**Hand-over note: linear actuator for power recliners and lift chairs**

I visited a chair maker who needs an electric linear actuator to move the back or leg rest of a recliner. They will take 200,000 a year.

**Fit in the chair**
- It hangs under the seat between two parallel 10 mm clevis pins. Each pin goes through a 5 mm steel bracket whose end is rounded to 12 mm about the pin.
- Measured along the line of travel, the pins are 125 mm apart when closed and 353 mm when open, so the travel is 228 mm.
- The moving pin may lie up to 45 mm to one side of the line of travel through the fixed pin.
- Without cables and pins, everything must stay within 460 x 90 x 150 mm at every position. The mass limit is 1.8 kg.

**Work**
- Running thrust is 600 N along the travel. It must also give and withstand 1,500 N, pushing and pulling.
- Speed is about 24 mm/s without load.
- Duty is one minute on, eight minutes off.
- With the power off, the rest must stay where it is under 1,500 N.
- It must stop by itself at both ends, whatever the load, and be able to drive away again.

**Power and controls**
- The chair's adapter gives 24 V DC and limits the current at 5 A. The actuator is to be rated at 50 W.
- The adapter has a two-pole DIN 41529 connector with side trunnions. A tug on the cable must not unplug it.
- The handset has a five-pole DIN 41524 plug. Its contacts reverse the supply, and short the two motor lines when the button is released.

**Surroundings**
- Dry living rooms, with cables that move with the chair. Protection is IP20, so no 12.5 mm probe may reach the moving parts inside.

**Design reasoning**

**What the chair asks, in numbers**

Even at the no-load speed of 24 mm/s, 600 N would be only 14 W of output, against 50 W of input. A lossy drive is therefore affordable, and one that locks itself leaves a brake little to do. The severe case is 1,500 N on a pin that stands beside the line of travel.

**Decisions**

1. **A carriage on a fixed track.** A telescopic rod needs a body longer than its 228 mm stroke, but the closed pins are 125 mm apart. So a carriage slides along a rail, and the length stays at 410 mm.

2. **The motor stands square to the rail.** With the carriage closed, about 86 mm remain between it and the rear bracket's room. An in-line motor 82 mm long would leave 4 mm for gears and bearing. Behind the rear pin it would make the actuator 492 mm long. Standing on a 50 mm deep gearbox, it gives a height of 132 mm.

3. **A screw that holds a steady load.** The screw is Tr14x3 with one start, in C45 steel.
   - Its lead angle is atan(3 / (π x 12.5)) = 4.4°. Greased friction of 0.08 on its 15° flanks gives a friction angle of 4.7°. A 12 mm screw of the same lead has 5.2° and would not lock by itself.
   - With the nut 316 mm from the bearing, the 10.5 mm core buckles at π² x 210,000 x 597 / 316² = 12 kN.

4. **One worm stage of 8 to 1.** A hardened three-start worm, cut on the motor shaft, drives a 24-tooth acetal wheel. The brushed motor gives 0.059 N m/A through 2.1 ohm.
   - Free speed at 0.3 A: (24 - 0.6) / 0.059 = 397 rad/s, or 3,790 rpm. That makes 23.7 mm/s at the carriage.
   - Rated thrust at 2.1 A: 0.107 N m after drag x 8 x 0.85 x 2π x 0.48 / 0.003 m x 0.87 = about 635 N.
   - The same sum at 5 A gives about 1,650 N; 1,500 N takes 4.6 A. Both sums are for a cool motor: ferrite loses about 0.2% of its flux per kelvin, so 45 K warmer the peak takes all 5 A.
   - The can's 1.5 mm wall can't carry the magnets' flux alone. A 1.5 mm steel ring doubles it: 0.22 mWb / (3 x 44 mm²) = 1.7 T.

5. **The rail takes the moment, not the nut.** The pin sits 36 mm beside the screw, which leaves 2.4 mm between the bracket's end and the carriage.
   - 1,500 N x 36 mm = 54 N m. Over the 46 mm sleeve this is at least 1.2 kN at each end.
   - Sliding loss is 2 x 0.08 x 36 / 46 = 13%. A 30 mm sleeve would lose 19% and bring the rated thrust down to 590 N.
   - The sleeve has 0.2 mm of play at base and lips, so it bears after 0.5° of tilt. The nut could tilt 1.2°.
   - The rail is 22.3 x 36 mm with 1.7 mm walls. Its section modulus is about 1,000 mm³, so 54 N m makes about 55 MPa in 6063-T6.
   - A steel rail of this section would add 0.3 kg and use up the mass allowance.

6. **Closing the slot.** The rail's mouth is 21.6 mm wide, which would admit the 12.5 mm probe. A PVC cover leaves a 5.5 mm slot for the 4.1 mm web between nut and sleeve.

7. **One bearing for thrust both ways.** A 6201 is trapped between the gearbox halves, which part in the screw's plane. The screw's shoulder is too low for the bearing's rounded corner, so a hardened washer lies between. The far end of the screw only needs a plain spigot in the end cap.

8. **Switches at the ends.** Driving against a stop could put more than 1,650 N into the plastic at every stroke. Two microswitches in the rail cut the supply and short the motor instead. The carriage then stands 7 mm from the gearbox and 10 mm from the cap. Diodes let it drive away again. The switches stay still, so no wire moves with the carriage.

9. **Cables.** The handset reverses the motor, so there is no circuit board. The motor cable enters through a square-necked strain relief in the gearbox seam. A hinged clip holds the supply plug on the adapter's trunnions.

**Making 200,000 a year**

- **Gearbox halves, retainer, end cap:** injection-moulded PA6-GF30. The gearbox walls are 2.6 mm, with draft of 1° outside and 0.6° inside. Small crush ribs take up the rail's tolerance.
- **Carriage:** injection-moulded acetal, sliding directly on the anodised rail. Its bearing lands have no draft, and a core that is screwed out forms the thread.
- **Rail, rail cover, switch strip:** extruded and sawn, so each keeps one section from end to end; the strip is then drilled.
- **Lead screw, worm shaft:** turned; the series screw's thread is to be rolled, and the worm shaft is hardened and ground.
- **Worm wheel:** moulded, with hobbed teeth.
- **Brush card, plug clip:** injection-moulded in PBT-GF30 and PA6.
- **Flux ring, brush springs:** cut from steel tube; coiled from stainless wire.
- **Motor can, laminations, terminals:** pressed from sheet. The 60 laminations lock together in the die.
- **Motor end plate:** die-cast zinc, machined at the bearing seat and threads.
- **Strain relief, cable junction:** TPE moulded over the cables.
- **Bought:** bearings, magnets, commutator, brushes, switches, diodes, connectors and screws.

**Assembly and service**

1. Build the rotor, brush gear and stator, then close the motor with two tie bolts.
2. Put wheel, support washer and bearing on the screw, and secure them with the end washer and M6 screw.
3. Slide the switch strip into the rail and the carriage over it, and screw on the retainer.
4. Wind the screw into the carriage, slide in the rail cover and screw on the end cap.
5. Lay this track in the gearbox body.
6. Lower the motor, letting its worm turn into mesh, and fix it from inside with two screws.
7. Seat the sockets and the strain relief, and latch the plugs.
8. Press the bush for the worm's tip into the cover, close it with seven screws, fit the plug clip and run to both limits.

For service, the seven screws open the gearbox and give access to wheel, plugs and motor screws.

**Check against the brief**

| Target | Verdict |
|---|---|
| 125 to 353 mm between pins | Met nominally as drawn; the scatter of the switches is to be tested |
| 10 mm pins, 5 mm brackets | Met: 10.2 mm holes, 6 mm forks |
| Moving pin at most 45 mm aside | Met: 36 mm |
| 460 x 90 x 150 mm | Met as drawn: 410 x 77 x 132 mm; to be measured again on the new gearbox layout |
| 1.8 kg | About 1.5 kg without the brake and the 3201, an estimate; to be weighed with both |
| 600 N running | 635 N calculated for a cool motor without the brake's drag; to be tested warm, with the brake |
| 1,500 N both ways | Not yet met: the thrust bearing is above its catalogue guide value, and the rail's seats aren't shown to carry the load, see below; to be tested with the 3201 |
| About 24 mm/s | 23.7 mm/s calculated; to be tested |
| 24 V, 50 W, 5 A limit | 2.1 A rated, 4.6 A at the peak, calculated cool; the motor's temperature over the duty cycle and the peak current with the brake must be worked out before release, then tested |
| One minute on, eight off | To be tested; a thermal cut-out protects the motor |
| Holds 1,500 N without power | Not yet met: the thread's margin is too small without a brake, see below; to be tested with the brake |
| Stops at both ends, drives away | Provided; run-on to be tested |
| Adapter, handset, tug on the cable | Connectors fit; the clip's grip is to be tested |
| Cables that move with the chair | Not shown; cable and strain relief need a flex test |
| IP20 | To be tested: the slot is 5.5 mm, but the thin cover may give under the probe |
| 200,000 a year | Processes suit it, except the screw's thread |

**Weak spots, accepted or to be mended**

- The locking margin is 0.3° with greased, moving threads. Vibration could make the load creep. So a two-way spring brake must lock the screw to the gearbox whenever the load drives it: 1,500 N x 3 mm / 2π = 0.72 N m, even with no friction in the thread. Its drag and the thrust lost as the motor warms must together fit into the 35 N that the rated thrust has in hand.
- The gearbox holds the rail over only 18.5 mm. With the carriage closed, the moment there is 41 N m, so each seat takes at least 2.2 kN at the peak. Stress and creep in the front wall, the pads and the retainer must be worked out before release; if they are too high, the new layout must hold the rail over a greater length.
- A 6201 has a static rating of about 3.1 kN. For so small a bore, catalogues advise at most a quarter of it axially, or 0.8 kN. That covers the rated thrust, but driving 1,500 N puts about 1,700 N on the bearing. A double-row angular contact bearing 3201 must replace it: same bore and outside diameter, made for thrust both ways, but 5.9 mm wider, so the gearbox needs a new layout there, which must also make room for the brake and still let the pins close to 125 mm.
- Braking sends about 10 A briefly through a 5 A switch, so contact life needs a test.
- Chasing the screw's thread on a lathe is slow at this volume. Rolling it would be quicker. The series screws must be rolled, once a trial shows that they stay straight.

The brake, the 3201 and the rolled thread are not yet in the model that follows. I hold back its release until the first two are in, and the rail's seats, the motor's temperature and its peak current are worked out; samples can still have a chased thread.

design.py (build123d, millimetres) builds the pieces and their assembly, and ends with product, the parts list, where each made piece names the folder of its shop programs. Its other words: bodies: what moves as one, the first standing still; joins: how the copies of a body hold; joints: a tree, each at 0 in the pose drawn; holds_by: the pair that keeps a setting, or hand, or load; flexible: thin and springy; couples: gears, screws, belts and cables; followers: pushed along until they touch; cables: drawn only; order: each copy with the way it comes from, and how far; show: about six seconds of the product at work; stands: false if it is held, hung or bolted down; mounted: what a wall, door or bench holds; part_of: the larger machine; in_place: wound, tied or threaded where it sits; yearly: how many are made in a year; spec: the ratings, loads, sizes and flows of such a product; drives: what moves each axis; tools: tool points with their payload. Part 1 of 3:

FILE: design.py
"""24 V track actuator for a power recliner: motor, worm stage, lead screw and a carriage that slides on an aluminium rail."""

import math
from functools import cache

from build123d import *


# ---- Axes. x is zero at the rear pin; sections across the rail are given as (y, z) about the screw.
MID = 25  # screw axis above the floor, and depth of each gearbox half
RETRACTED, STROKE = 125, 228  # pin to pin along the rail
DRAWN = 146
PIN_OFFSET = 36  # carriage pin beside the screw
PIN_HOLE = 10.2  # for 10 mm clevis pins, ISO 2341
FORK_GAP = 6  # between the cheeks of both forks
MOTOR_X, CENTRES = -50.5, 21  # motor axis along the rail, and beside the screw
MOTOR_TURN = -23  # tie bolts from the y axis
DRAFT, CORE_DRAFT, SHUT_OFF = 1, 0.6, 4  # the last where the halves of a mould shut on each other

# ---- Gearbox
BOX_FRONT, BOX_REAR, BOX_SIDE = -95, -16, 25.8
BOX_BELLY = 30.2  # radius about the motor axis
FRONT_SLOPE, REAR_SLOPE = 33, 50
BOX_CORNERS = (5, 5, 4, 7)  # front, front slope, rear slope, rear
BOX_EDGE = 1.5
WALL, RIB = 2.6, 2.2
FLOOR = MID - 2.5  # inner face of each half
CORNER_R, ROOT_R = 1.2, 0.8  # upright inside corners; where walls, ribs and bosses meet a floor
THRUST_RIB, THRUST_RIB_TOP = 8.5, 7
COLLAR_D, COLLAR_H = 59, 3
LUG_R, LUG_HALF, LUG_MARK = 15.5, 13, 10
LUG_RIBS = (0, 45, 90, 125, 160, 200, 235, 270, 315)  # on the inner face of each cheek
LIP_W, LIP_H, LIP_ROOM = 1.2, 1.5, 0.5  # step in the seam; the ribs stand back from its inner face
SCREW_ROW = 19.8
BOX_SCREWS = [(x, y) for x in (-89, -36, -22.3) for y in (SCREW_ROW, -SCREW_ROW)] + [(-52, -45.3)]
BOX_SCREW_D, BOX_SCREW_L, BOX_SCREW_SEAT = 3.5, 25, 14
BOSS_D, BOSS_PILOT, BOSS_CLEAR, BOSS_SINK = 8, 2.9, 3.8, 7.4
PILOT_DEPTH = 19
WELL_D, WELL_TOP = BOSS_SINK + 4.2, BOX_SCREW_SEAT - 2.5  # round the screws' heads in the cover
PAD_END, PAD_RIB = -84.5, -88.6  # pads on the rail's lips, which take the carriage's offset moment
GUARD_R = 10.4  # wall that keeps wires and connectors off the worm
CRUSH, CRUSH_W = 0.04, 1.6  # ribs that grip rail and retainer, and yield to an oversize one: bite at nominal size, and width
CRUSH_TIP = 0.8  # the ribs on the rail narrow to this, so that they yield to it and stiffen as they do
GATE_ROOM = (0.7, 2.5)  # deep and high: recess for the vestige of the retainer's gate
CRADLE_R, CRADLE_ANGLES, CRADLE_MOUTH, CRADLE_LEDGE = 19.7, (240, 295), 2, 12  # seats of both sockets, about the worm
LEAD_HOLE = 11.5  # passes the motor's socket
MOUTH_DEPTH = 0.1  # the leaning outer edge of each notch in the seam, at its top
MOUNT_SEAT = 8.4  # kept flat for the heads of the motor's screws
RELIEF_ALONG = 10  # cable exit along the rear slope

# ---- Rail, its cover and its ends
RAIL_END, RAIL_L = -76.5, 312  # gearbox end
RAIL_BASE, RAIL_EDGE = -13.5, 8.8
RAIL_HALF, RAIL_WALL, RAIL_CORNER = 18, 1.7, 2.5
RAIL_MOUTH = 10.8  # half the opening between the lips
PORTS = ((5.4, 14.1), (5.4, -14.1), (-9.4, 13.9))  # screw ports
PORT_D, PORT_BOSS, PORT_SLIT = 3.1, 6.2, 1.6
RAIL_SCREW_D, RAIL_SCREW_L, RAIL_SCREW_CLEAR, RAIL_SCREW_SINK = 3.9, 19, 4.3, 7.9
COVER_TOP, COVER_T = 13.7, 1.3
COVER_NEAR, COVER_FAR, COVER_FOOT = 7, -12, 2.3  # it leaves both lips free to carry the carriage; its far leg closes the slot
CAP_W, CAP_D, CAP_CORNER, CAP_L = 31.4, 40, 5, 8
CAP_POCKET, CAP_PLATE = 2.5, 2.2
RETAINER_PLATE, RETAINER_SLEEVE, RETAINER_FLANGE = 3, 7, (36, 44)
SEAT_PLAY, RAIL_PLAY = 0.1, 0.25  # round mouldings; round the extrusion, which holds +-0.15 in height and +-0.3 in width

# ---- Carriage
CARRIAGE_L, CARRIAGE_W, CARRIAGE_CORNER = 46, 43, 8
CARRIAGE_HALF = 24.6
SLIDE_PLAY, SIDE_PLAY, SLIDE_LEAD_IN = 0.2, 0.3, 0.5  # at the lands on base and lips; at those on the rail's sides
LAND_RELIEF = 0.35  # play of the drafted faces between the lands, at mid-length
BASE_LAND, LIP_LAND, SIDE_LANDS = (9, 15), (13.2, 17.2), ((-9.5, -7), (3.5, 6))
COVER_PLAY = 0.6  # round the cover, which carries no load
WEB_T, WEB_ANGLE = 4.1, 40  # the nut's web points at the screw's axis, so that the thrust doesn't twist it
SKIN = 2.5  # wall under the pockets
POCKET_COLUMNS, POCKET_PITCH, POCKET_W = 6, 7.1, 4.2
POCKET_ROWS = ((11.2, 18.6), (6.5, 9.1), (1.7, 4.4), (-4.8, -0.5), (-18.6, -6.9))
POCKET_FLOOR, POCKET_ROOT = 10.5, 0.6  # deepest floor; radius round the floors of sleeve and ear
EAR_R, EAR_ROOT, EAR_HALF, EAR_CORNER = 14, 38.6, 11, 0.8
EAR_RIBS = (0, 52, 90, 128, 180, 225, 270, 315)
NUT_D, NUT_L, NUT_MOUTH = 18.6, 33, 15  # boss; length of its thread; bore at both ends
CAM_FACE, CAM_W, CAM_TIP, CAM_FLAT, CAM_RAMP = -0.5, 2.2, -13.4, 21, 30  # fin under the nut that works the limit switches

# ---- Lead screw Tr14x3 (ISO 2904), wheel and worm
SCREW_D, SCREW_ROOT, PITCH, FLANK = 14, 10.5, 3, 15  # one start at 4.4 deg: it locks itself
SCREW_GROOVE = 0.96  # width at the root
NUT_MINOR, NUT_MAJOR, NUT_GROOVE = 11.4, 14.8, 1.35  # with 0.46 of backlash the nut can tilt 1.2 deg on the screw, the sleeve only 0.5 deg on the rail
BEARING_X = -37  # front face of the thrust bearing, and the screw's origin
MAIN_BEARING, FRONT_BEARING, REAR_BEARING = (12, 32, 10), (12, 24, 6), (6, 19, 6)  # 6201, 6901, 626
HUB_END, HUB_D, FLATS = 26, 20, 12  # the first from the bearing
SUPPORT_WASHER = (12.1, 18, 1.2)  # DIN 988, hardened: the screw's shoulder is too low for the rounded corner of the 6201
UNDERCUT_D, UNDERCUT_W = 11.6, 0.8  # at that shoulder, so that the washer lies flat on it
SCREW_COLLAR, SCREW_RELIEF, THREAD_L = 4, 9, 306
SCREW_NECK = SCREW_ROOT - 0.1  # the relief; both ends of the thread are chamfered down to it
SPIGOT_D, SPIGOT_L = 8, 8.5
END_SCREW_D, END_SCREW_L, END_WASHER = 6, 12, (6.4, 18, 1.6)
MODULE, TEETH, PRESSURE, BACKLASH = 1.25, 24, 20, 0.2
WORM_D, WORM_STARTS, WORM_LEAD, WORM_GROOVE, WORM_FLANK = 11.8, 3, 12.9, 1.1, 22
WORM_ROOT = WORM_D - 4.5 * MODULE
HELIX = math.degrees(math.asin(WORM_STARTS * MODULE / (WORM_D - 2 * MODULE)))
WHEEL_R = TEETH * MODULE / math.cos(math.radians(HELIX)) / 2
WHEEL_W, WHEEL_RIM, WHEEL_WEB, WHEEL_RIBS = 10, 12.8, 2.4, 6
TIP_D, TIP_END, WORM_HALF, WORM_NECK = 4.85, -22, 10.5, 20.5
TIP_BUSH, BUSH_FIT = (5, 9, 8), 0.06  # ISO 2795; it backs the worm, and leaves room for the cover's place to stray

# ---- Motor; heights are above its mounting face
CAN_D, CAN_TOP, CAN_T = 54, 82, 1.5
RECESS_R, RECESS_FLOOR, BOSS_TOP, PIP_R, PIP_SLOPE = 15.5, 71, 79, 4, 65
TIE_R, TIE_D, TIE_L, TIE_HEAD = 21.4, 4, 80, 7.5
DIMPLE_D, DISH_D, DISH_DEPTH = 3.6, 13, 0.35
KEY_W, KEY_H = 3, 1.8  # lug of the end plate in a notch of the can, so that the magnets go on one way only
PLATE_T, PLATE_SPIGOT, PLATE_TOP = 2.5, 5.5, 8.5
NOSE_D, NOSE_BORE = 20, 16  # a sleeve in the bore backs the inner ring while the rotor is pressed in
MOUNT_R, MOUNT_ANGLE = 17.5, 180  # two M4 screws from inside the gearbox
CARD_SCREW_R, CARD_SCREW_ANGLE = 18, 130
SPOUT_R, SPOUT_ANGLE, SPOUT_D, SPOUT_BORE, SPOUT_L = 18.4, 225, 6.6, 4.2, 8.4  # way of the motor leads
CARD_D, CARD_HOLE, CARD_T = 50.4, 20, 2
CARD_FLAT = 22.8  # from the axis; it keeps the gate's vestige off the can
BRUSH_W, BRUSH_L, BRUSH_Z, BRUSH_BOX, BRUSH_BOX_END = 5, 9, 14.1, 10, 24.4
PIGTAIL_R, PIGTAIL_SLOT, BRUSH_WEAR, BRUSH_PARK = 16.5, 1.6, 3, 1
TERMINAL_R, TERMINAL_W, TERMINAL_H, TERMINAL_T = 22, 7, 14.4, 1
TERMINAL_FOOT, TERMINAL_PLAY = 0.6, 0.3  # above the card's underside; at the slot's mouth
BRUSH_SPRING_D, BRUSH_SPRING_WIRE = 4.4, 0.35
CAPACITOR_AT, CAPACITOR_SIZE = (3, 14), (7.2, 2.5, 6.5)
CUTOUT_AT, CUTOUT_SIZE, CUTOUT_TABS = (-0.8, -14.5), (15, 3.6, 7), 10
SHAFT_D, SHAFT_COLLAR_D, SHAFT_COLLAR, STACK_STOP_D = 8, 14, 1.5, 9.5
COMMUTATOR_Z, COMMUTATOR_D, COMMUTATOR_SEAT, COMMUTATOR_L = PLATE_TOP + SHAFT_COLLAR, 18, 10, 13
STACK_Z, STACK_D, SHEETS, SHEET_T, SLOTS = 31, 37, 60, 0.5, 12  # it clears the tie bolts by 0.9
SLOT_ROOT, SLOT_TOP, SLOT_MOUTH, TOOTH_W, WINDING_HEAD = 8.5, 17, 2, 2.6, 7
INTERLOCK_R, INTERLOCK_D, INTERLOCK_H, INTERLOCKS = 6.3, 1.6, 0.25, 3  # half-shears that lock each sheet to the next
INSULATION_T, INSULATION_END = 0.2, 0.4
MAGNET_BORE, MAGNET_L, MAGNET_ARC = STACK_D + 1, 32, 120  # 0.44 mWb a pole
FLUX_RING_D, FLUX_RING_T, FLUX_RING_L = 50.8, 1.5, 44  # 2 inch tube; with the can, 3 mm of steel carry the flux at under 1.7 T
FLUX_RING_LEAD_IN = 0.5
STACK_MIDDLE = STACK_Z + SHEETS * SHEET_T / 2
WAVE_WASHER, FLOAT_PLAY = (15.3, 18.6, 0.25, 1), 0.02  # bore, outside, sheet, working height (1.9 free, 25 N); the 626 slides in the can
REAR_BEARING_Z = BOSS_TOP - CAN_T - WAVE_WASHER[3] - REAR_BEARING[2]

# ---- Limit switches
STRIP_FROM, STRIP_TO, STRIP_T = -11.6, 2.1, 1
STRIP_Z = -RAIL_HALF + RAIL_WALL + 0.05
SWITCH_Y, SWITCH_SIZE = -9.4, (12.8, 6.5, 5.8)  # Omron D2F-5L3, on its side: its base toward -y, its lever toward +y
SWITCH_HOLES, SWITCH_HOLE_Y, PEG_D, PEG_L, PEG_HOLE = 6.5, 1.5, 2, 6, 2.05
LUG_PITCH, LUG_OUT = 5.08, 0.7  # from the lever's root: common, normally open, normally closed
LEVER_ROOT, LEVER_L, LEVER_W, LEVER_T, LEVER_NOSE = (-5.6, 6.7), 12, 3, 0.3, 1.3
LEVER_FREE, LEVER_TRAVEL = 17, 14  # degrees; its nose trips after 1.5 mm, and the cam presses it 2.4
TRIP, RUN_ON = 16.6, 0.5  # from the carriage's middle to the switch's as it trips; what the braked motor adds
SWITCH_XS = (-RETRACTED - RUN_ON + TRIP, -RETRACTED - STROKE + RUN_ON - TRIP)
DIODE_D, DIODE_L, BRAKE_DIODE_AT = 3.4, 6.4, (23, -4.6)
TAPE_Y, TAPE_SIZE, TAPES = -5.2, (12, 11, 0.15), 3
TAPE_XS = [SWITCH_XS[0] + (SWITCH_XS[1] - SWITCH_XS[0]) * (k + 0.5) / (TAPES + 0.3) for k in range(TAPES)]

# ---- Harness
CABLE_D, WIRE_D = 4.4, 1.5
RELIEF_NECK, RELIEF_FLANGE, RELIEF_FLANGE_T, RELIEF_L = 8, 11, 1.8, 11  # neck and flanges are square
RELIEF_BOOT, RELIEF_SQUEEZE = (8.4, 7), 0.2
JUNCTION_L, JUNCTION_H, JUNCTION_T, JUNCTION_SHOULDER, BOOT_L, BOOT_D = 34.5, 19, 12, 7, 10.5, 8.6
SPLICE_SIZE = (27, 12, 6)
PLUG_NOSE, PLUG_TAIL, PLUG_W, PLUG_H = 6.5, 22.5, 9, 12.4
TRUNNION_D, PLUG_PINS, PLUG_PIN_L = 4.2, 7, 7.5  # DIN 41529
PLUG_PIN_ROOT = 14
CLIP_R, CLIP_L, CLIP_T, CLIP_WEB, CLIP_WEB_FROM, CLIP_NOTCH, CLIP_OPEN = 5.2, 18.5, 1.6, 4.7, 3.5, 13.5, 72
SOCKET_D, SOCKET_L, SOCKET_BOOT = 17.2, 31.5, 17.5  # DIN 41524, five contacts
CLIP_NUB_R, CLIP_BITE = 1.2, 0.35  # the nub on the outer finger snaps over a trunnion
CONNECTOR_W, CONNECTOR_T, CONNECTOR_PITCH = 6.9, 5.3, 3
CONNECTOR_SOCKET_L, CONNECTOR_NOSE, CONNECTOR_L, CONNECTOR_EAR = 17, 6, 25, 2

UP = (Align.CENTER, Align.CENTER, Align.MIN)
DOWN = (Align.CENTER, Align.CENTER, Align.MAX)


def tan(angle):
    return math.tan(math.radians(angle))


def polar(r, angle, centre=(0, 0)):
    return centre[0] + r * math.cos(math.radians(angle)), centre[1] + r * math.sin(math.radians(angle))


def outline(*corners):
    """A closed sketch through corners (u, v) or (u, v, radius)."""
    if sum(a[0] * b[1] - a[1] * b[0] for a, b in zip(corners, corners[1:] + corners[:1])) < 0:
        corners = corners[::-1]
    with BuildSketch() as sketch:
        Polygon(*[c[:2] for c in corners], align=None)
        for u, v, radius in (c for c in corners if len(c) == 3):
            fillet(sketch.vertices().sort_by_distance((u, v, 0))[0], radius)
    return sketch.sketch


def span(u0, u1, v0, v1, radius=None):
    """A rectangle between its four sides."""
    return outline(*[(u, v, radius) if radius else (u, v) for u, v in ((u0, v0), (u1, v0), (u1, v1), (u0, v1))])


def discs(d, *centres):
    with BuildSketch() as sketch:
        with Locations(*centres or [(0, 0)]):
            Circle(d / 2)
    return sketch.sketch


def drafted(sketch, start, end, angle=CORE_DRAFT):
    """Each face of the sketch drawn along z from start to end, narrowing by its draft."""
    base, prisms = Plane((0, 0, start), z_dir=(0, 0, end - start)), []
    for face in sketch.faces():
        with BuildPart() as prism:
            extrude(Pos(0, 0, start) * face, amount=abs(end - start), dir=base.z_dir)
            draft(prism.faces() - prism.faces().filter_by(Axis.Z), base, angle)
        prisms.append(prism.solid())
    return Part(prisms)


def sunk(sketch, mouth, floor, radius):
    """Each face of the sketch as a drafted pocket, with the edges of its floor rounded."""
    with BuildPart() as pockets:
        add(drafted(sketch, mouth, floor))
        fillet(pockets.edges().group_by(Axis.Z)[-1 if floor > mouth else 0], radius)
    return pockets.part


def turned(*corners):
    """The outline (radius, z) revolved about z."""
    with BuildPart() as body:
        with BuildSketch(Plane.XZ):
            add(outline(*corners))
        revolve(axis=Axis.Z)
    return body.part


def thread_turn(root, mouth, width, flank, lead):
    """One right-handed turn of a thread's groove, width wide at radius root, and open at radius mouth."""
    half = width / 2 + abs(mouth - root) * tan(flank)
    with BuildPart() as groove:
        with BuildLine():
            path = Helix(lead, lead, root)
        with BuildSketch(Plane.XZ):
            add(outline((root, -width / 2), (mouth, -half), (mouth, half), (root, width / 2)))
        sweep(path=path, is_frenet=True)
    return groove.part


def crush_rib(start, end, lead=1.5, width=CRUSH_W, tip=None):
    """Along z, with a lead-in at start. Its foot lies in a wall on -y, and it bites what lies on +y."""
    with BuildPart() as rib:
        with BuildSketch(Plane.YZ):
            add(outline((-0.9, start), (-0.5, start), (CRUSH, start + math.copysign(lead, end - start)), (CRUSH, end), (-0.9, end)))
        extrude(amount=width / 2, both=True)
        if tip:
            with BuildSketch(Plane.XY.offset(start)):
                add(outline((-tip / 2, CRUSH), (-tip / 2 - 1, CRUSH - 1), (tip / 2 + 1, CRUSH - 1), (tip / 2, CRUSH)))
            extrude(amount=end - start, mode=Mode.INTERSECT)
    return rib.part


def spoke_pockets(shape, rim, ribs, corner):
    """The pockets that a rim, a hub round the pin hole and radial ribs leave in a lug."""
    with BuildSketch() as pockets:
        add(shape)
        offset(amount=-rim, kind=Kind.INTERSECTION)
        Circle(PIN_HOLE / 2 + RIB, mode=Mode.SUBTRACT)
        for angle in ribs:
            Rectangle(40, RIB, rotation=angle, align=(Align.MIN, Align.CENTER), mode=Mode.SUBTRACT)
        fillet(pockets.vertices().filter_by(lambda v: is_corner(v, pockets.edges())), corner)
    return pockets.sketch


def is_corner(vertex, edges):
    ways = [e % t for e in edges for t in (0, 1) if (e @ t - Vector(vertex)).length < 1e-4]
    return ways[0].cross(ways[1]).length > 0.1


def is_crease(edge, faces):
    normals = [f.normal_at(edge @ 0.5) for f in faces if edge in f.edges()]
    return normals[0].cross(normals[1]).length > 0.1


# ======== Gearbox

MOTOR_AT = (MOTOR_X, -CENTRES)
MOUNT_SCREWS = [polar(MOUNT_R, MOUNT_ANGLE + MOTOR_TURN + a, MOTOR_AT) for a in (0, 180)]
SPOUT_AT = polar(SPOUT_R, SPOUT_ANGLE + MOTOR_TURN, MOTOR_AT)
RELIEF_AT = polar(RELIEF_ALONG, REAR_SLOPE, polar(BOX_BELLY, REAR_SLOPE - 90, MOTOR_AT))
RELIEF_PLANE = Plane((*RELIEF_AT, 0), x_dir=(0, 0, 1), z_dir=(*polar(1, REAR_SLOPE - 90), 0))


def gearbox_outline(inset=0):
    fx, fy = polar(BOX_BELLY, 270 - FRONT_SLOPE, MOTOR_AT)
    rx, ry = polar(BOX_BELLY, 270 + REAR_SLOPE, MOTOR_AT)
    keel = polar(BOX_BELLY / math.cos(math.radians(FRONT_SLOPE + REAR_SLOPE) / 2), 270 + (REAR_SLOPE - FRONT_SLOPE) / 2, MOTOR_AT)
    with BuildSketch() as sketch:
        add(outline((BOX_FRONT, BOX_SIDE, BOX_CORNERS[0]), (BOX_FRONT, fy + (fx - BOX_FRONT) * tan(FRONT_SLOPE), BOX_CORNERS[1]), (*keel, BOX_BELLY),
                    (BOX_REAR, ry + (BOX_REAR - rx) * tan(REAR_SLOPE), BOX_CORNERS[2]), (BOX_REAR, BOX_SIDE, BOX_CORNERS[3])))
        if inset:
            offset(amount=-inset)
    return sketch.sketch


def lug_outline(root):
    with BuildSketch() as sketch:
        Circle(LUG_R)
        add(span(root, 0, -LUG_R, LUG_R))
    return sketch.sketch


def saddle(y0, y1, depth, radius, x0, x1, angle=CORE_DRAFT):
    """A drafted notch along x, open toward the seam."""
    lean = (depth + 3) * tan(angle)
    with BuildPart() as notch:
        with BuildSketch(Plane.YZ.offset(x0)):
            add(outline((y0 - lean, -3), (y1 + lean, -3), (y1, depth, 0.5), (y0, depth, radius)))
        extrude(amount=x1 - x0)
    return notch.part


def notch_mouth(*notches):
    """The outer edge of notches (y0, y1, depth, radius) in a wall that faces -x at x = 0. It leans all round, because the mould's halves shut on each other there."""
    depth = max(notch[2] for notch in notches)
    face, drop = depth * tan(DRAFT), depth + 3
    front, back = face - MOUTH_DEPTH, face + MOUTH_DEPTH
    with BuildPart() as mouth:
        add([saddle(*notch, -WALL, WALL, SHUT_OFF) for notch in notches])
        with BuildSketch(Plane.XZ):
            add(outline((front - drop * tan(SHUT_OFF), -3), (back + drop * tan(CORE_DRAFT), -3), (back, depth), (front, depth)))
        extrude(amount=BOX_SIDE, both=True, mode=Mode.INTERSECT)
    return mouth.part


@cache
def gearbox_skin():
    """The outside of one half with its cheek of the rear fork, from the seam upward."""
    with BuildPart() as skin:
        add(drafted(gearbox_outline(), 0, MID, DRAFT))
        fillet(skin.edges().group_by(Axis.Z)[-1], BOX_EDGE)
        with BuildPart() as cheek:
            add(drafted(lug_outline(BOX_REAR - 1.5), FORK_GAP / 2, LUG_HALF, DRAFT))
            fillet(cheek.edges().group_by(Axis.Z)[-1].sort_by(Axis.X)[1:], 0.6)
        with BuildSketch(Plane.XY.offset(LUG_HALF)):
            with Locations((LUG_MARK, 0)):
                Circle(2)
                Circle(1.1, mode=Mode.SUBTRACT)
        extrude(amount=-0.3, mode=Mode.SUBTRACT)  # ring on the cheek
    return skin.part


def bays(ribs, top, bottom):
    """The room that the wall and these ribs leave between two heights, with its upright corners rounded. The ribs are given at their roots."""
    corner = CORNER_R + (FLOOR - top) * tan(CORE_DRAFT)
    with BuildSketch() as centres:  # all places of a cutter of that radius
        add(gearbox_outline(WALL + top * tan(CORE_DRAFT) + corner))
        for rib in ribs:
            offset(rib, amount=CORNER_R, kind=Kind.INTERSECTION, mode=Mode.SUBTRACT)
    return drafted(Sketch([Face(face.outer_wire().offset_2d(corner)) for face in centres.faces()]), top, bottom)


def gearbox_half(skin, wells=(), posts=()):
    """Hollows the skin, and leaves the ribs, bosses and seats that both halves share. The inside is"""
    _, outside, width = MAIN_BEARING
    flange_w = RETAINER_FLANGE[0] / 2 + SEAT_PLAY
    groove = (RAIL_END - SEAT_PLAY, RAIL_END + RETAINER_PLATE + SEAT_PLAY)
    cradle, lean = (BEARING_X - 2.6, BEARING_X + width + 2.6), (FLOOR - GATE_ROOM[1]) * tan(CORE_DRAFT)
    with BuildSketch() as guard:
        with BuildLine():
            middle = CenterArc(MOTOR_AT, GUARD_R + 1, 180, 180)
        SlotArc(middle, 2)
    ribs = [span(groove[0] - RIB, groove[0], -50, 30), span(groove[0] - 1, groove[1] + RIB, -flange_w - RIB, 30), span(BOX_FRONT, groove[1] + 1, -flange_w - RIB, -flange_w),
            span(cradle[0], BEARING_X + 0.2, -SCREW_ROW, SCREW_ROW), span(BEARING_X + width - 0.2, cradle[1], -outside / 2, outside / 2),
            *[span(cradle[0] + 1, BOX_REAR, y - 1.5, y + 1.5) for y in (outside / 2 + 1, -outside / 2 - 1)],
            span(BOX_FRONT, PAD_END, RAIL_EDGE - 0.3, RAIL_EDGE + WALL + 0.1), span(PAD_RIB, PAD_RIB + WALL, RAIL_EDGE + 1, SCREW_ROW), guard.sketch, discs(BOSS_D, *BOX_SCREWS)]
    thrust_ribs = [span(cradle[0] + 1, BOX_REAR, y - RIB / 2, y + RIB / 2) for y in (-THRUST_RIB, 0, THRUST_RIB)]  # lead the thrust from the bearing to the fork
    stiffener = span(groove[1] + 1, cradle[0] + 1, 8, 8 + RIB)
    with BuildPart() as room:
        add(bays([*ribs, *thrust_ribs, *wells, stiffener], FLOOR - 3, FLOOR))
        add(drafted(span(*groove, -flange_w, flange_w), FLOOR, 0, -CORE_DRAFT))
        fillet(room.edges().group_by(Axis.Z)[-1], ROOT_R)
        add(bays([*ribs, *thrust_ribs, *wells], WELL_TOP, FLOOR - 3))
        add(bays([*ribs, *thrust_ribs[::2]], THRUST_RIB_TOP, WELL_TOP))
        add(bays(ribs, 0, THRUST_RIB_TOP))
        add(drafted(span(*groove, flange_w + RIB, BOX_SIDE - WALL - 0.3, ROOT_R), FLOOR, 0, -CORE_DRAFT))
        add(drafted(span(groove[0] - lean, groove[1] + lean, 0, flange_w + GATE_ROOM[0]), GATE_ROOM[1], 0, -CORE_DRAFT))
        for post in posts:
            add(post, mode=Mode.SUBTRACT)
    with BuildPart() as half:
        add(skin)
        add(room.part, mode=Mode.SUBTRACT)
        with Locations(Plane.YZ.offset(BEARING_X)):
            Cylinder(outside / 2 + 0.02, width + SEAT_PLAY, align=UP, mode=Mode.SUBTRACT)  # seat of the 6201
            add(turned((0, -4), (outside / 2 - 3.5, -4), (outside / 2 - 2.5, 0), (outside / 2 - 2.5, width + 2.7), (0, width + 5)), mode=Mode.SUBTRACT)
        add(saddle(-CAP_W / 2 - SEAT_PLAY, CAP_W / 2 + SEAT_PLAY, CAP_D / 2 + SEAT_PLAY, 3, groove[0] - RIB - 0.5, groove[0] + 0.5), mode=Mode.SUBTRACT)
        add(saddle(-14.5, 14.5, 18.7, 0.5, groove[1] - 0.5, groove[1] + RIB + 0.2), mode=Mode.SUBTRACT)  # clears the retainer's screws
        add(sunk(spoke_pockets(lug_outline(BOX_REAR - 2), WALL, LUG_RIBS, 1), FORK_GAP / 2, LUG_HALF - 2.6, ROOT_R), mode=Mode.SUBTRACT)
        add(drafted(discs(PIN_HOLE), LUG_HALF, 0, -CORE_DRAFT), mode=Mode.SUBTRACT)
        for side in (1, -1):  # grip the retainer's flange by its edges and both faces
            y = side * RETAINER_FLANGE[0] / 2
            add(Pos(RAIL_END + RETAINER_PLATE / 2, y) * Rot(0, 0, 90 + side * 90) * crush_rib(GATE_ROOM[1] + 0.5, FLOOR + 0.5))
            for x, turn in ((RAIL_END, -90), (RAIL_END + RETAINER_PLATE, 90)):
                add(Pos(x, y - side * 1.2) * Rot(0, 0, turn) * crush_rib(0.5, FLOOR + 0.5, width=1))
    return half.part


RELIEF_WALL = Pos(RELIEF_AT) * Rot(0, 0, REAR_SLOPE + 90)
RELIEF_NOTCH = (-RELIEF_NECK / 2, RELIEF_NECK / 2, RELIEF_NECK / 2, 0.5)


def rail_notches(cover_depth):
    return (RAIL_BASE - RAIL_PLAY, RAIL_EDGE + RAIL_PLAY, RAIL_HALF + RAIL_PLAY, RAIL_CORNER), (0, COVER_TOP + 0.3, cover_depth + 0.3, 0.5)


def seam_mouths(cover_depth):
    return [Pos(BOX_FRONT, 0) * notch_mouth(*rail_notches(cover_depth)), RELIEF_WALL * notch_mouth(RELIEF_NOTCH)]


def seam_openings(cover_depth):
    """What passes through the seam: the rail, its cover and the strain relief."""
    with BuildPart() as openings:
        add([saddle(*notch, BOX_FRONT - 1, PAD_END + 0.5) for notch in rail_notches(cover_depth)])
        add(RELIEF_WALL * saddle(*RELIEF_NOTCH, -WALL, 2 * WALL))
        add(seam_mouths(cover_depth))
    return openings.part


def rail_grips(cover_depth):
    """Ribs on the rail's base and lips at the front wall. With those on the retainer they take the carriage's offset moment."""
    x, floor = BOX_FRONT + WALL / 2 + 0.2, RAIL_HALF + RAIL_PLAY + 0.5
    on_base, on_lip = crush_rib(LIP_H + 0.5, floor, tip=CRUSH_TIP), crush_rib(cover_depth + 0.6, floor, tip=CRUSH_TIP)
    return [Pos(x, RAIL_BASE) * on_base, *[Pos(x + k * 2 * CRUSH_W, RAIL_EDGE) * Rot(0, 0, 180) * on_lip for k in range(2)]]


def socket_cradle():
    """Two channels that stand on the floor and hold a socket by its ends; its wires leave between them."""
    w, t = CONNECTOR_W / 2 + 0.15, CONNECTOR_T / 2 + 0.15
    with BuildPart() as cradle:
        add(drafted(span(-w - 1.8, w + 1.8, -t - 1.7, t + 1.7, 1.2), MID, CRADLE_MOUTH))
        add(drafted(span(-w, w, -t, t), CRADLE_LEDGE, 0, -CORE_DRAFT), mode=Mode.SUBTRACT)
        add(drafted(span(-w, w, -t, t), CRADLE_MOUTH + 0.7, 0, -30), mode=Mode.SUBTRACT)  # lead-in
        add(drafted(span(-w + 1, w - 1, -2 * t, 2 * t), FLOOR, 0, -CORE_DRAFT), mode=Mode.SUBTRACT)
        with PolarLocations(CONNECTOR_W / 2, 2):
            add(Rot(0, 0, 90) * crush_rib(CRADLE_MOUTH + 0.7, CRADLE_LEDGE + 0.5))
    return cradle.part


CRADLES = [Pos(polar(CRADLE_R, angle, MOTOR_AT)) * Rot(0, 0, angle) for angle in CRADLE_ANGLES]


@cache
def body_skin():
    with BuildPart() as skin:
        add(gearbox_skin())
        add(drafted(discs(COLLAR_D + 0.2, MOTOR_AT), MID - BOX_EDGE - 0.5, MID + COLLAR_H, DRAFT))
        fillet(skin.edges().group_by(Axis.Z)[-1], 0.5)
        add(drafted(discs(CAN_D + 0.7, MOTOR_AT), MID + COLLAR_H, MID, DRAFT), mode=Mode.SUBTRACT)
    return skin.part


def make_gearbox_body():
    cradle = socket_cradle()
    with BuildPart() as body:
        add(gearbox_half(body_skin(), posts=[place * cradle for place in CRADLES]))
        with BuildSketch():
            add(gearbox_outline(WALL - LIP_W - SEAT_PLAY))
            add(gearbox_outline(WALL + LIP_ROOM), mode=Mode.SUBTRACT)
        extrude(amount=LIP_H + 0.2, mode=Mode.SUBTRACT)  # rebate for the cover's lip
        add(seam_openings(COVER_NEAR), mode=Mode.SUBTRACT)
        add(rail_grips(COVER_NEAR))
        with Locations(*BOX_SCREWS):
            add(turned((0, 0), (BOSS_PILOT / 2 + 0.4, 0), (BOSS_PILOT / 2, 0.6), (BOSS_PILOT / 2 - PILOT_DEPTH * tan(CORE_DRAFT), PILOT_DEPTH), (0, PILOT_DEPTH)), mode=Mode.SUBTRACT)
        add(drafted(discs(MOUNT_SEAT, *MOUNT_SCREWS), FLOOR, FLOOR - ROOT_R), mode=Mode.SUBTRACT)
        with BuildSketch(Plane.XY.offset(MID)):
            add(discs(NOSE_D + 0.1, MOTOR_AT))  # pilot of the motor: it sets the gear centres
            add(discs(4.5, *MOUNT_SCREWS))
            add(discs(LEAD_HOLE, SPOUT_AT))
        extrude(amount=FLOOR - ROOT_R - MID, mode=Mode.SUBTRACT)
    return body.part


@cache
def cover_skin():
    with BuildPart() as skin:
        add(gearbox_skin())
        add(drafted(discs(BOSS_SINK, *BOX_SCREWS), MID, BOX_SCREW_SEAT), mode=Mode.SUBTRACT)
    return skin.part


def make_gearbox_cover():
    seat, mouth = (TIP_BUSH[1] - BUSH_FIT) / 2, FLOOR - TIP_BUSH[2] - 0.5
    root = TIP_BUSH[1] / 2 + 2.4
    tip_boss = turned((seat + 0.4, mouth), (root - (FLOOR - mouth) * tan(CORE_DRAFT), mouth), (root, FLOOR, ROOT_R), (root + 1, FLOOR), (root + 1, MID), (seat, MID), (seat, mouth + 0.6))  # carries the bush of the worm's tip
    keeper = drafted(span(CONNECTOR_W / 2 + 0.6, BOX_BELLY - CRADLE_R - 1, -RIB / 2, RIB / 2), MID, -1)  # shuts a socket's outer ear in against its cradle
    with BuildPart() as cover:
        add(gearbox_half(cover_skin(), [discs(WELL_D, at) for at in BOX_SCREWS], (Pos(MOTOR_AT) * tip_boss, *[place * keeper for place in CRADLES])))
        with BuildSketch():
            add(gearbox_outline(WALL - LIP_W))
            add(gearbox_outline(WALL), mode=Mode.SUBTRACT)
        extrude(amount=-LIP_H)  # lip
        add(seam_openings(-COVER_FAR), mode=Mode.SUBTRACT)
        add(rail_grips(-COVER_FAR))
        add(drafted(discs(BOSS_CLEAR, *BOX_SCREWS), BOX_SCREW_SEAT, 0, -CORE_DRAFT), mode=Mode.SUBTRACT)
        mirror(about=Plane.XY, mode=Mode.REPLACE)
    return cover.part


# ======== Rail; these pieces lie along their own z


def rail_section():
    inner_base, inner_half = RAIL_BASE + RAIL_WALL, RAIL_HALF - RAIL_WALL
    strip_roof = STRIP_Z + STRIP_T + 0.15
    with BuildSketch() as section:
        add(outline((RAIL_BASE, -RAIL_HALF, RAIL_CORNER), (RAIL_EDGE, -RAIL_HALF, 0.6), (RAIL_EDGE, RAIL_HALF, 0.6), (RAIL_BASE, RAIL_HALF, RAIL_CORNER)))
        add(span(inner_base, RAIL_EDGE, -RAIL_MOUTH, RAIL_MOUTH), mode=Mode.SUBTRACT)
        add(span(inner_base, PORTS[0][0], -inner_half, inner_half), mode=Mode.SUBTRACT)
        add(discs(PORT_BOSS, *PORTS))
        add(span(inner_base, PORTS[2][0], PORTS[2][1], inner_half))
        add(span(STRIP_TO + 0.25, PORTS[1][0], -inner_half, PORTS[1][1]))
        add(span(STRIP_TO - 0.7, PORTS[1][0] - 1.8, strip_roof, strip_roof + 1, 0.4))  # lips over the switch strip
        add(span(inner_base - 1, inner_base + 0.7, strip_roof, strip_roof + 1, 0.4))
        add(span(inner_base - 1, inner_base + 0.7, -7.5, 7.5, 0.6))
        for z in (-5, 5):  # grooves along the base
            add(span(RAIL_BASE - 1, RAIL_BASE + 0.8, z - 1.8, z + 1.8, 0.4), mode=Mode.SUBTRACT)
        add(discs(1.2, (RAIL_BASE - 0.1, 0)), mode=Mode.SUBTRACT)
        add(discs(PORT_D, *PORTS), mode=Mode.SUBTRACT)
        for y, z in PORTS:
            with Locations((y, z)):
                Rectangle(PORT_BOSS / 2 + 0.8, PORT_SLIT, rotation=math.degrees(math.atan2(-z, -y)), align=(Align.MIN, Align.CENTER), mode=Mode.SUBTRACT)
    return section.sketch


def make_rail():
    with BuildPart() as rail:
        extrude(rail_section(), amount=RAIL_L)
    return rail.part


def cover_section():
    under, foot = COVER_TOP - COVER_T, RAIL_EDGE + 0.05
    return outline((COVER_TOP, COVER_NEAR, 0.6), (under, COVER_NEAR, 0.6), (under, COVER_FAR + COVER_T, 0.4), (foot + COVER_T, COVER_FAR + COVER_T, 0.4),
                   (foot + COVER_T, COVER_FAR + COVER_FOOT, 0.5), (foot, COVER_FAR + COVER_FOOT, 0.5), (foot, COVER_FAR, 0.8), (COVER_TOP, COVER_FAR, 1.5))


COVER_L = RAIL_L - 0.5


def make_rail_cover():
    with BuildPart() as cover:
        extrude(cover_section(), amount=COVER_L)
    return cover.part


def rail_socket(play):
    """The opening that takes the ends of the rail and its cover. A tongue between them holds the cover up."""
    base, half, top, far = RAIL_BASE - play, RAIL_HALF + play, COVER_TOP + play, COVER_FAR - play
    near, foot, edge, under = COVER_NEAR + play, COVER_FAR + COVER_FOOT + 0.3, RAIL_EDGE + play, COVER_TOP - COVER_T - play
    return outline((base, -half, RAIL_CORNER), (edge, -half), (edge, far), (top, far, 1), (top, near, 0.5), (under, near), (under, foot), (edge, foot), (edge, half), (base, half, RAIL_CORNER))


def socket_lead_in(mouth, inward):
    """A chamfer round the rail's part of that opening."""
    play = RAIL_PLAY + 0.4
    return drafted(span(RAIL_BASE - play, RAIL_EDGE + play, -RAIL_HALF - play, RAIL_HALF + play, RAIL_CORNER), mouth, mouth + inward * 0.9, 30)


def socket_grips(mouth, floor):
    """Ribs in that opening, which centre the rail on base, lips and sides."""
    base, lip = sum(BASE_LAND) / 2, sum(LIP_LAND) / 2
    places = [(RAIL_BASE, base, 0), (RAIL_BASE, -base, 0), (RAIL_EDGE, lip, 180), (RAIL_EDGE, -lip, 180), (0, RAIL_HALF, -90), (0, -RAIL_HALF, 90)]
    inward = math.copysign(0.3, floor - mouth)
    return [Pos(y, z) * Rot(0, 0, turn - 90) * crush_rib(mouth + inward, floor + inward, lead=0.8) for y, z, turn in places]


def cap_outline():
    return span(-CAP_W / 2, CAP_W / 2, -CAP_D / 2, CAP_D / 2, CAP_CORNER)


SOCKET_CORES = [((RAIL_EDGE + CAP_W / 2) / 2, z) for z in (10.6, 15.4, -15.6)]  # in the thick corners beside the cover
CAP_SEAT = CAP_L - CAP_POCKET
CAP_SCREW_SEAT = CAP_SEAT - CAP_PLATE


def cap_skin():
    with BuildPart() as skin:
        add(drafted(cap_outline(), CAP_L, 0, 2 * DRAFT))
        fillet(skin.edges().group_by(Axis.Z)[0], 1)
        add(drafted(discs(RAIL_SCREW_SINK, *PORTS), 0, CAP_SCREW_SEAT), mode=Mode.SUBTRACT)
    return skin.part


def make_end_cap():
    with BuildPart() as coring:
        add(drafted(span(RAIL_BASE + 0.8, RAIL_EDGE - 0.3, -RAIL_HALF + 0.8, RAIL_HALF - 0.8, 2), CAP_SEAT, CAP_PLATE))
        for place in PORTS:
            add(drafted(discs(RAIL_SCREW_SINK + 3.6, place), CAP_PLATE, CAP_SEAT), mode=Mode.SUBTRACT)
        add(drafted(span(-CAP_W / 2, CAP_W / 2, -0.8, 0.8), CAP_PLATE, CAP_SEAT), mode=Mode.SUBTRACT)
        add(drafted(discs(2.8, *SOCKET_CORES), CAP_L, CAP_SEAT))
    with BuildPart() as cap:
        add(cap_skin())
        extrude(Pos(0, 0, CAP_SEAT) * rail_socket(RAIL_PLAY), amount=CAP_POCKET, mode=Mode.SUBTRACT)
        add(socket_lead_in(CAP_L, -1), mode=Mode.SUBTRACT)
        add(coring.part, mode=Mode.SUBTRACT)
        add(socket_grips(CAP_L, CAP_SEAT))
        add(drafted(discs(SPIGOT_D + 2 * RIB - 0.1), CAP_PLATE, CAP_L + 1))  # steadies the screw's end
        add(turned((0, CAP_PLATE), (SPIGOT_D / 2 + 0.15, CAP_PLATE), (SPIGOT_D / 2 + 0.22, CAP_L + 0.4), (SPIGOT_D / 2 + 0.8, CAP_L + 1), (0, CAP_L + 1)), mode=Mode.SUBTRACT)
        with Locations(*PORTS):
            Cylinder(RAIL_SCREW_CLEAR / 2, CAP_SEAT, align=UP, mode=Mode.SUBTRACT)
    return cap.part


WIRE_SLOT = (-11.8, -1.8, -15.8, -9.4)  # passes the plugs of the switch wires


def make_retainer():
    """Closes the rail inside the gearbox."""
    w, d = RETAINER_FLANGE
    with BuildPart() as retainer:
        with BuildSketch():
            RectangleRounded(w, d, 3)
        extrude(amount=RETAINER_PLATE)
        add(drafted(cap_outline(), 0, -RETAINER_SLEEVE))
        add(drafted(rail_socket(RAIL_PLAY + RETAINER_SLEEVE * tan(CORE_DRAFT)), -RETAINER_SLEEVE, 0), mode=Mode.SUBTRACT)
        add(socket_lead_in(-RETAINER_SLEEVE, 1), mode=Mode.SUBTRACT)
        add(socket_grips(-RETAINER_SLEEVE, 0))
        add(drafted(discs(2.8, *SOCKET_CORES), -RETAINER_SLEEVE, 0), mode=Mode.SUBTRACT)
        with BuildSketch():
            Circle(SCREW_D / 2 + 0.75)
            add(discs(RAIL_SCREW_CLEAR, *PORTS))
            add(span(*WIRE_SLOT, 1))
        extrude(amount=RETAINER_PLATE, mode=Mode.SUBTRACT)
    return retainer.part


def make_switch_strip():
    """Lies along x from the rail's gearbox end."""
    with BuildPart() as strip:
        with BuildSketch(Plane.YZ):
            add(span(STRIP_FROM, STRIP_TO, 0, STRIP_T, 0.3))
        extrude(amount=-COVER_L)
        with Locations(*STRIP_HOLES):
            Cylinder(PEG_HOLE / 2, STRIP_T, align=UP, mode=Mode.SUBTRACT)
    return strip.part


STRIP_X = RAIL_END - (RAIL_L - COVER_L) / 2
STRIP_HOLES = [(x - STRIP_X + side * SWITCH_HOLES / 2, SWITCH_Y + SWITCH_HOLE_Y) for x in SWITCH_XS for side in (1, -1)]


# ======== Carriage

NUT_PHASE = (PITCH / 2 + DRAWN + BEARING_X) % PITCH  # where the nut's groove crosses +y
CARRIAGE_LEAN = CARRIAGE_L / 2 * tan(CORE_DRAFT)


def barrel(y0, y1, half, radius):
    """A rounded section along the carriage whose sides lean in from the parting."""
    lean = half * tan(DRAFT)
    with BuildPart() as body:
        with BuildSketch(Plane.YZ):
            add(outline((y0, 0), (y0 + lean, -half, radius), (y1 - lean, -half, radius), (y1, 0), (y1 - lean, half, radius), (y0 + lean, half, radius)))
        extrude(amount=CARRIAGE_L / 2, both=True)
    return body.part


def from_both_ends(sketch, start, end, angle=CORE_DRAFT):
    """A section (y, z) drafted along x from start to end, and its mirror image."""
    with BuildPart() as pair:
        add(Plane.YZ * drafted(sketch, start, end, angle))
        mirror(about=Plane.YZ)
    return pair.part


def ear_outline():
    """About the pin hole: two tangents from the sleeve to the round end."""
    root = PIN_OFFSET - CARRIAGE_W / 2
    slope = math.degrees(math.atan2(root, EAR_ROOT / 2) + math.asin(EAR_R / math.hypot(root, EAR_ROOT / 2)))
    top, apex = root + RIB, -EAR_R / math.cos(math.radians(slope))
    half = (top - apex) / tan(slope)
    return outline((-half, top), (0, apex, EAR_R), (half, top))


def fork_gap(root, tip=-PIN_OFFSET - EAR_R - 1):
    """Between the cheeks; it opens toward their tips."""
    half = lambda y: FORK_GAP / 2 - (y + CARRIAGE_W / 2) * tan(CORE_DRAFT)
    with BuildPart() as gap:
        with BuildSketch(Plane.YZ):
            add(outline((root, -half(root), 1), (root, half(root), 1), (tip, half(tip)), (tip, -half(tip))))
        extrude(amount=CARRIAGE_L / 2, both=True)
    return gap.part


def pocket_column():
    """One column of the sleeve's pockets, on both sides. Their floors follow the walls round rail and cover, and all edges there are rounded."""
    base, edge, half = RAIL_BASE - SKIN - 0.45, RAIL_EDGE + SKIN + 0.45, RAIL_HALF + LAND_RELIEF + SKIN
    with BuildPart() as column:
        add([drafted(span(-POCKET_W / 2, POCKET_W / 2, *row), CARRIAGE_HALF, POCKET_FLOOR) for row in POCKET_ROWS])
        mirror(about=Plane.XY)
        with BuildSketch(Plane.YZ):
            add(outline((base, -half, 3), (edge, -half, SKIN), (edge, half, SKIN), (base, half, 3)))
            add(span(0, COVER_TOP + COVER_PLAY + SKIN + 0.2, COVER_FAR - COVER_PLAY - SKIN - 0.2, 0, 3))
        extrude(amount=POCKET_W, both=True, mode=Mode.SUBTRACT)
        floors = column.edges().filter_by(lambda e: max(abs(v.Z) for v in e.vertices()) < CARRIAGE_HALF - 1)
        fillet(floors.filter_by(lambda e: is_crease(e, column.faces())), POCKET_ROOT)
    return column.part

@cache
def carriage_skin():
    """The outside: sleeve with its grid of pockets, and the fork with its ribs."""
    column = pocket_column()
    with BuildPart() as ear_pockets:
        add(Pos(0, -PIN_OFFSET) * sunk(spoke_pockets(ear_outline(), RIB, EAR_RIBS, EAR_CORNER), EAR_HALF, FORK_GAP / 2 + SKIN, POCKET_ROOT))
        mirror(about=Plane.XY)
    with BuildPart() as ear:
        add(Pos(0, -PIN_OFFSET) * drafted(ear_outline(), 0, EAR_HALF, DRAFT))
        mirror(about=Plane.XY)
        add(fork_gap(-CARRIAGE_W / 2 - 0.1), mode=Mode.SUBTRACT)
    with BuildPart() as skin:
        add(barrel(-CARRIAGE_W / 2, CARRIAGE_W / 2, CARRIAGE_HALF, CARRIAGE_CORNER))
        fillet(skin.faces().filter_by(Axis.X).edges(), 1)
        add(ear.part)
        add(ear_pockets.part, mode=Mode.SUBTRACT)
        with GridLocations(POCKET_PITCH, 0, POCKET_COLUMNS, 1):
            add(column, mode=Mode.SUBTRACT)
        with Locations((0, -PIN_OFFSET)):
            Cylinder(PIN_HOLE / 2, 2 * EAR_HALF, mode=Mode.SUBTRACT)
    return skin.part


def slide_lands():
    """The strips that bear on the rail, across it. They have no draft, so that the sleeve is as close at its ends as in its middle."""
    base, edge, half = RAIL_BASE - SLIDE_PLAY, RAIL_EDGE + SLIDE_PLAY, RAIL_HALF + SIDE_PLAY
    with BuildSketch() as lands:
        add([span(base - 1, base, *BASE_LAND), span(edge, edge + 1, *LIP_LAND), *[span(*ys, half, half + 1) for ys in SIDE_LANDS]])
        mirror(about=Plane.XZ)
    return lands.sketch


def carriage_hollows():
    """What is open toward the ends: the passage for rail and cover, the coring and both mouths of the nut. It is"""
    end, play, room = CARRIAGE_L / 2, LAND_RELIEF + CARRIAGE_LEAN, COVER_PLAY + CARRIAGE_LEAN
    base, edge, half = RAIL_BASE - play, RAIL_EDGE + play, RAIL_HALF + play
    top, near, far = COVER_TOP + room, COVER_NEAR + room, COVER_FAR - room
    mouth = span(base - SLIDE_LEAD_IN / 2, edge + SLIDE_LEAD_IN / 2, -half - SLIDE_LEAD_IN / 2, half + SLIDE_LEAD_IN / 2, 1.4)
    with BuildSketch() as nut:  # boss, and the web that ties it to the sleeve through the slot
        Circle(NUT_D / 2)
        Rectangle(RAIL_HALF, WEB_T, rotation=WEB_ANGLE, align=(Align.MIN, Align.CENTER))
        fillet(nut.vertices().filter_by(lambda v: Vector(v).length < NUT_D / 2 + 0.1), 2)
    with BuildPart() as cam:
        add(from_both_ends(span(CAM_FACE, CAM_FACE + CAM_W, CAM_TIP, -NUT_MOUTH / 2), 0, end))
        foot = CAM_FACE + CAM_FLAT * tan(CORE_DRAFT)
        with BuildSketch():  # ramps
            add([outline((side * (CAM_FLAT - 1), foot - tan(CAM_RAMP)), (side * end, foot - tan(CAM_RAMP)), (side * end, foot + (end - CAM_FLAT) * tan(CAM_RAMP))) for side in (1, -1)])
        extrude(amount=CAM_TIP, mode=Mode.SUBTRACT)
    with BuildPart() as passage:
        add(from_both_ends(outline((base, -half, RAIL_CORNER), (edge, -half, 0.8), (edge, far), (top, far, 1.5), (top, near, 0.8), (edge, near), (edge, half, 0.8), (base, half, RAIL_CORNER)), end, 0))
        extrude(Plane.YZ * slide_lands(), amount=end, both=True, mode=Mode.SUBTRACT)
        add(from_both_ends(mouth, end, end - 3 * SLIDE_LEAD_IN, 30))
        add(from_both_ends(nut.sketch, 0, end), mode=Mode.SUBTRACT)
        add(cam.part, mode=Mode.SUBTRACT)
        for y in ((top + CARRIAGE_W / 2) / 2, (base - CARRIAGE_W / 2) / 2):  # cores out the thick walls
            add(from_both_ends(span(y - 1.4, y + 1.4, -POCKET_FLOOR + SKIN, POCKET_FLOOR - SKIN, 1.2), end, 1.2))
        add(from_both_ends(discs(NUT_MOUTH), NUT_L / 2, end, -CORE_DRAFT))
    return passage.part


@cache
def nut_room():
    """The nut's bore with its thread, countersunk at both ends, along z; a core that is screwed out forms it."""
    groove = thread_turn(NUT_MAJOR / 2, NUT_MINOR / 2 - 0.3, NUT_GROOVE, FLANK, PITCH)
    reach, end, sink = math.ceil(NUT_L / 2 / PITCH), NUT_L / 2, (NUT_MOUTH - NUT_MINOR) / 2
    with BuildPart() as teeth:
        add(turned((NUT_MINOR / 2, sink - end), (NUT_MOUTH / 2, -end), (NUT_D / 2, -end), (NUT_D / 2, end), (NUT_MOUTH / 2, end), (NUT_MINOR / 2, end - sink)))
        with Locations(*[(0, 0, NUT_PHASE + k * PITCH) for k in range(-reach - 2, reach + 1)]):
            add(groove, mode=Mode.SUBTRACT)
    with BuildPart() as room:
        Cylinder(NUT_MOUTH / 2 - 0.05, NUT_L)
        add(teeth.part, mode=Mode.SUBTRACT)
    return room.part


def make_carriage():
    with BuildPart() as carriage:
        add(carriage_skin())
        add(carriage_hollows(), mode=Mode.SUBTRACT)
        add(Plane.YZ * nut_room(), mode=Mode.SUBTRACT)
    return carriage.part


# ======== Lead screw, wheel and worm

THREAD_TOP = -HUB_END - SCREW_COLLAR - SCREW_RELIEF
THREAD_END = THREAD_TOP - THREAD_L
SCREW_END = THREAD_END - SPIGOT_L
THREAD_CHAMFER = (SCREW_D - SCREW_NECK) / 2
SCREW_SHOULDER = -SUPPORT_WASHER[2]
JOURNAL_L = MAIN_BEARING[2] - 0.2
JOURNAL_FIT, SEAT_FIT = 0.007, 0.012  # k5 and N7
END_HOLE = (5, 19, 15)  # tap drill, its depth, depth of the M6 thread


def make_lead_screw():
    r, neck, seat = SCREW_D / 2, SCREW_NECK / 2, (MAIN_BEARING[0] + JOURNAL_FIT) / 2
    spigot, collar, (drill, deep, tapped) = SPIGOT_D / 2, -HUB_END - SCREW_COLLAR, END_HOLE
    undercut, land = UNDERCUT_D / 2, SCREW_SHOULDER + UNDERCUT_W
    groove = thread_turn(SCREW_ROOT / 2, r + 0.3, SCREW_GROOVE, FLANK, PITCH)
    with BuildPart() as screw:
        add(turned((0, SCREW_END), (spigot - 0.5, SCREW_END), (spigot, SCREW_END + 0.5), (spigot, THREAD_END), (neck, THREAD_END), (r, THREAD_END + THREAD_CHAMFER),
                   (r, THREAD_TOP - THREAD_CHAMFER), (neck, THREAD_TOP), (neck, collar), (r, collar), (r, SCREW_SHOULDER), (undercut, SCREW_SHOULDER), (undercut, land), (seat, land),
                   (seat, JOURNAL_L - 0.5), (seat - 0.5, JOURNAL_L), (0, JOURNAL_L)))
        for side in (1, -1):  # flats that drive the wheel
            extrude(Pos(0, 0, -HUB_END) * span(-r, r, side * FLATS / 2, side * (r + 1)), amount=HUB_END + SCREW_SHOULDER, mode=Mode.SUBTRACT)
        with Locations((0, 0, JOURNAL_L)):
            add(turned((0, 0), (END_SCREW_D / 2, 0), (END_SCREW_D / 2, -tapped), (drill / 2, -tapped), (drill / 2, -deep), (0, -deep - drill / 2 * tan(20))), mode=Mode.SUBTRACT)
        with Locations(*[(0, 0, k * PITCH) for k in range(THREAD_END // PITCH - 1, THREAD_TOP // PITCH + 1)]):
            add(groove, mode=Mode.SUBTRACT)  # chased on the lathe instead of rolled
    return screw.part


def wheel_section():
    """Involute teeth in the plane across the wheel; one stands on +x."""
    pressure = math.atan(tan(PRESSURE) / math.cos(math.radians(HELIX)))
    base, root, tip = WHEEL_R * math.cos(pressure), WHEEL_R - 1.25 * MODULE, WHEEL_R + MODULE
    involute = lambda angle: math.tan(angle) - angle
    half = lambda r: math.degrees(math.pi / 2 / TEETH - BACKLASH / 2 / WHEEL_R + involute(pressure) - involute(math.acos(min(base / r, 1))))
    radii = [root + (tip - root) * k / 4 for k in range(5)]
    with BuildSketch() as section:
        with BuildLine():
            for k in range(TEETH):
                at, following = 360 * k / TEETH, 360 * (k + 1) / TEETH
                Spline(*[polar(r, at - half(r)) for r in radii])
                ThreePointArc(polar(tip, at - half(tip)), polar(tip, at), polar(tip, at + half(tip)))
                Spline(*[polar(r, at + half(r)) for r in radii[::-1]])
                ThreePointArc(polar(root, at + half(root)), polar(root, (at + following) / 2), polar(root, following - half(root)))
        make_face()
    return section.sketch


WHEEL_HUB = (BEARING_X - HUB_END - MOTOR_X, BEARING_X + SCREW_SHOULDER - MOTOR_X)  # ends of the hub, from the middle of the teeth


def wheel_bore():
    with BuildSketch() as bore:
        Circle(SCREW_D / 2 + 0.02)
        Rectangle(2 * SCREW_D, FLATS + 0.04, mode=Mode.INTERSECT)
    return bore.sketch


def wheel_blank(rim):
    """Hub, web and ribs inside a rim; as moulded the rim is plain."""
    with BuildSketch() as pockets:
        Circle(WHEEL_RIM)
        Circle(HUB_D / 2, mode=Mode.SUBTRACT)
        with PolarLocations(WHEEL_RIM, WHEEL_RIBS):
            Rectangle(WHEEL_RIM, 1.5, mode=Mode.SUBTRACT)
    with BuildPart() as wheel:
        add(rim)
        add(turned((0, WHEEL_HUB[0]), (HUB_D / 2 - 0.3, WHEEL_HUB[0]), (HUB_D / 2 - 0.1, -WHEEL_W / 2), (HUB_D / 2 - 0.1, WHEEL_W / 2), (HUB_D / 2 - 0.3, WHEEL_HUB[1] - 1), (HUB_D / 2 - 1.1, WHEEL_HUB[1]), (0, WHEEL_HUB[1])))
        for side in (1, -1):
            add(drafted(pockets.sketch, side * WHEEL_W / 2, side * WHEEL_WEB / 2, DRAFT), mode=Mode.SUBTRACT)
        for end in WHEEL_HUB:
            add(drafted(wheel_bore(), 0, end, -CORE_DRAFT), mode=Mode.SUBTRACT)
    return wheel.part


def make_worm_wheel():
    twist = math.degrees(WHEEL_W * tan(HELIX) / WHEEL_R)
    section = Pos(0, 0, -WHEEL_W / 2) * Rot(0, 0, -twist / 2) * wheel_section().face()
    with BuildPart() as wheel:
        add(wheel_blank(Solid.extrude_linear_with_rotation(section, (0, 0, -WHEEL_W / 2), (0, 0, WHEEL_W), twist)))
    return wheel.part


def shaft_profile():
    """(radius, z) from the worm's tip to the rear journal; z is zero at the wheel."""
    tip, root, worm = TIP_D / 2, WORM_ROOT / 2 - 0.05, WORM_D / 2
    front, rear = (FRONT_BEARING[0] + JOURNAL_FIT) / 2, (REAR_BEARING[0] + JOURNAL_FIT) / 2
    collar, commutator, stack, shoulder = MID + PLATE_TOP, MID + COMMUTATOR_Z, MID + STACK_Z, MID + REAR_BEARING_Z
    end = shoulder + REAR_BEARING[2]
    return [(tip - 0.5, TIP_END), (tip, TIP_END + 0.5), (tip, -WORM_HALF), (worm - 1, -WORM_HALF), (worm, -WORM_HALF + 1), (worm, WORM_HALF - 1), (root, WORM_HALF + 2.5), (root, WORM_NECK),
            (front, WORM_NECK + 4), (front, collar), (SHAFT_COLLAR_D / 2, collar), (SHAFT_COLLAR_D / 2, commutator), (COMMUTATOR_SEAT / 2, commutator),
            (COMMUTATOR_SEAT / 2, commutator + COMMUTATOR_L), (STACK_STOP_D / 2, commutator + COMMUTATOR_L + 1), (STACK_STOP_D / 2, stack), (SHAFT_D / 2, stack),
            (SHAFT_D / 2, shoulder - 0.3), (SHAFT_D / 2 - 0.3, shoulder), (rear, shoulder), (rear, end - 0.5), (rear - 0.5, end)]


WORM_PHASE = -WORM_LEAD / 4  # where a groove crosses +x; it faces the wheel at z = 0


def make_motor_shaft():
    profile, pitch = shaft_profile(), WORM_LEAD / WORM_STARTS
    groove = thread_turn(WORM_ROOT / 2, WORM_D / 2 + 0.2, WORM_GROOVE, WORM_FLANK, WORM_LEAD)
    with BuildPart() as shaft:
        add(turned((0, profile[0][1]), *profile, (0, profile[-1][1])))
        with Locations(*[(0, 0, WORM_PHASE + k * pitch) for k in range(-5, 5)]):
            add(groove, mode=Mode.SUBTRACT)
    return shaft.part


# ======== Motor

TIE_BOLTS = [(0, TIE_R), (0, -TIE_R)]
MOUNT_HOLES = [polar(MOUNT_R, MOUNT_ANGLE + a) for a in (0, 180)]
CARD_SCREWS = [polar(CARD_SCREW_R, CARD_SCREW_ANGLE + a) for a in (0, 180)]
SPOUT = polar(SPOUT_R, SPOUT_ANGLE)
CAN_BORE = CAN_D - 2 * CAN_T
PIP_FOOT = (CAN_TOP - BOSS_TOP) / tan(PIP_SLOPE)
TIE_SINK = (TIE_HEAD - TIE_D) / 2 + 0.3


def tie_dish(top):
    """The shallow hollow that the countersink draws into the can's end round a tie bolt."""
    return turned((0, top - DISH_DEPTH), (TIE_HEAD / 2 - 0.5, top - DISH_DEPTH), (DISH_D / 2, top), (DISH_D / 2 + 0.5, top + 1), (0, top + 1))
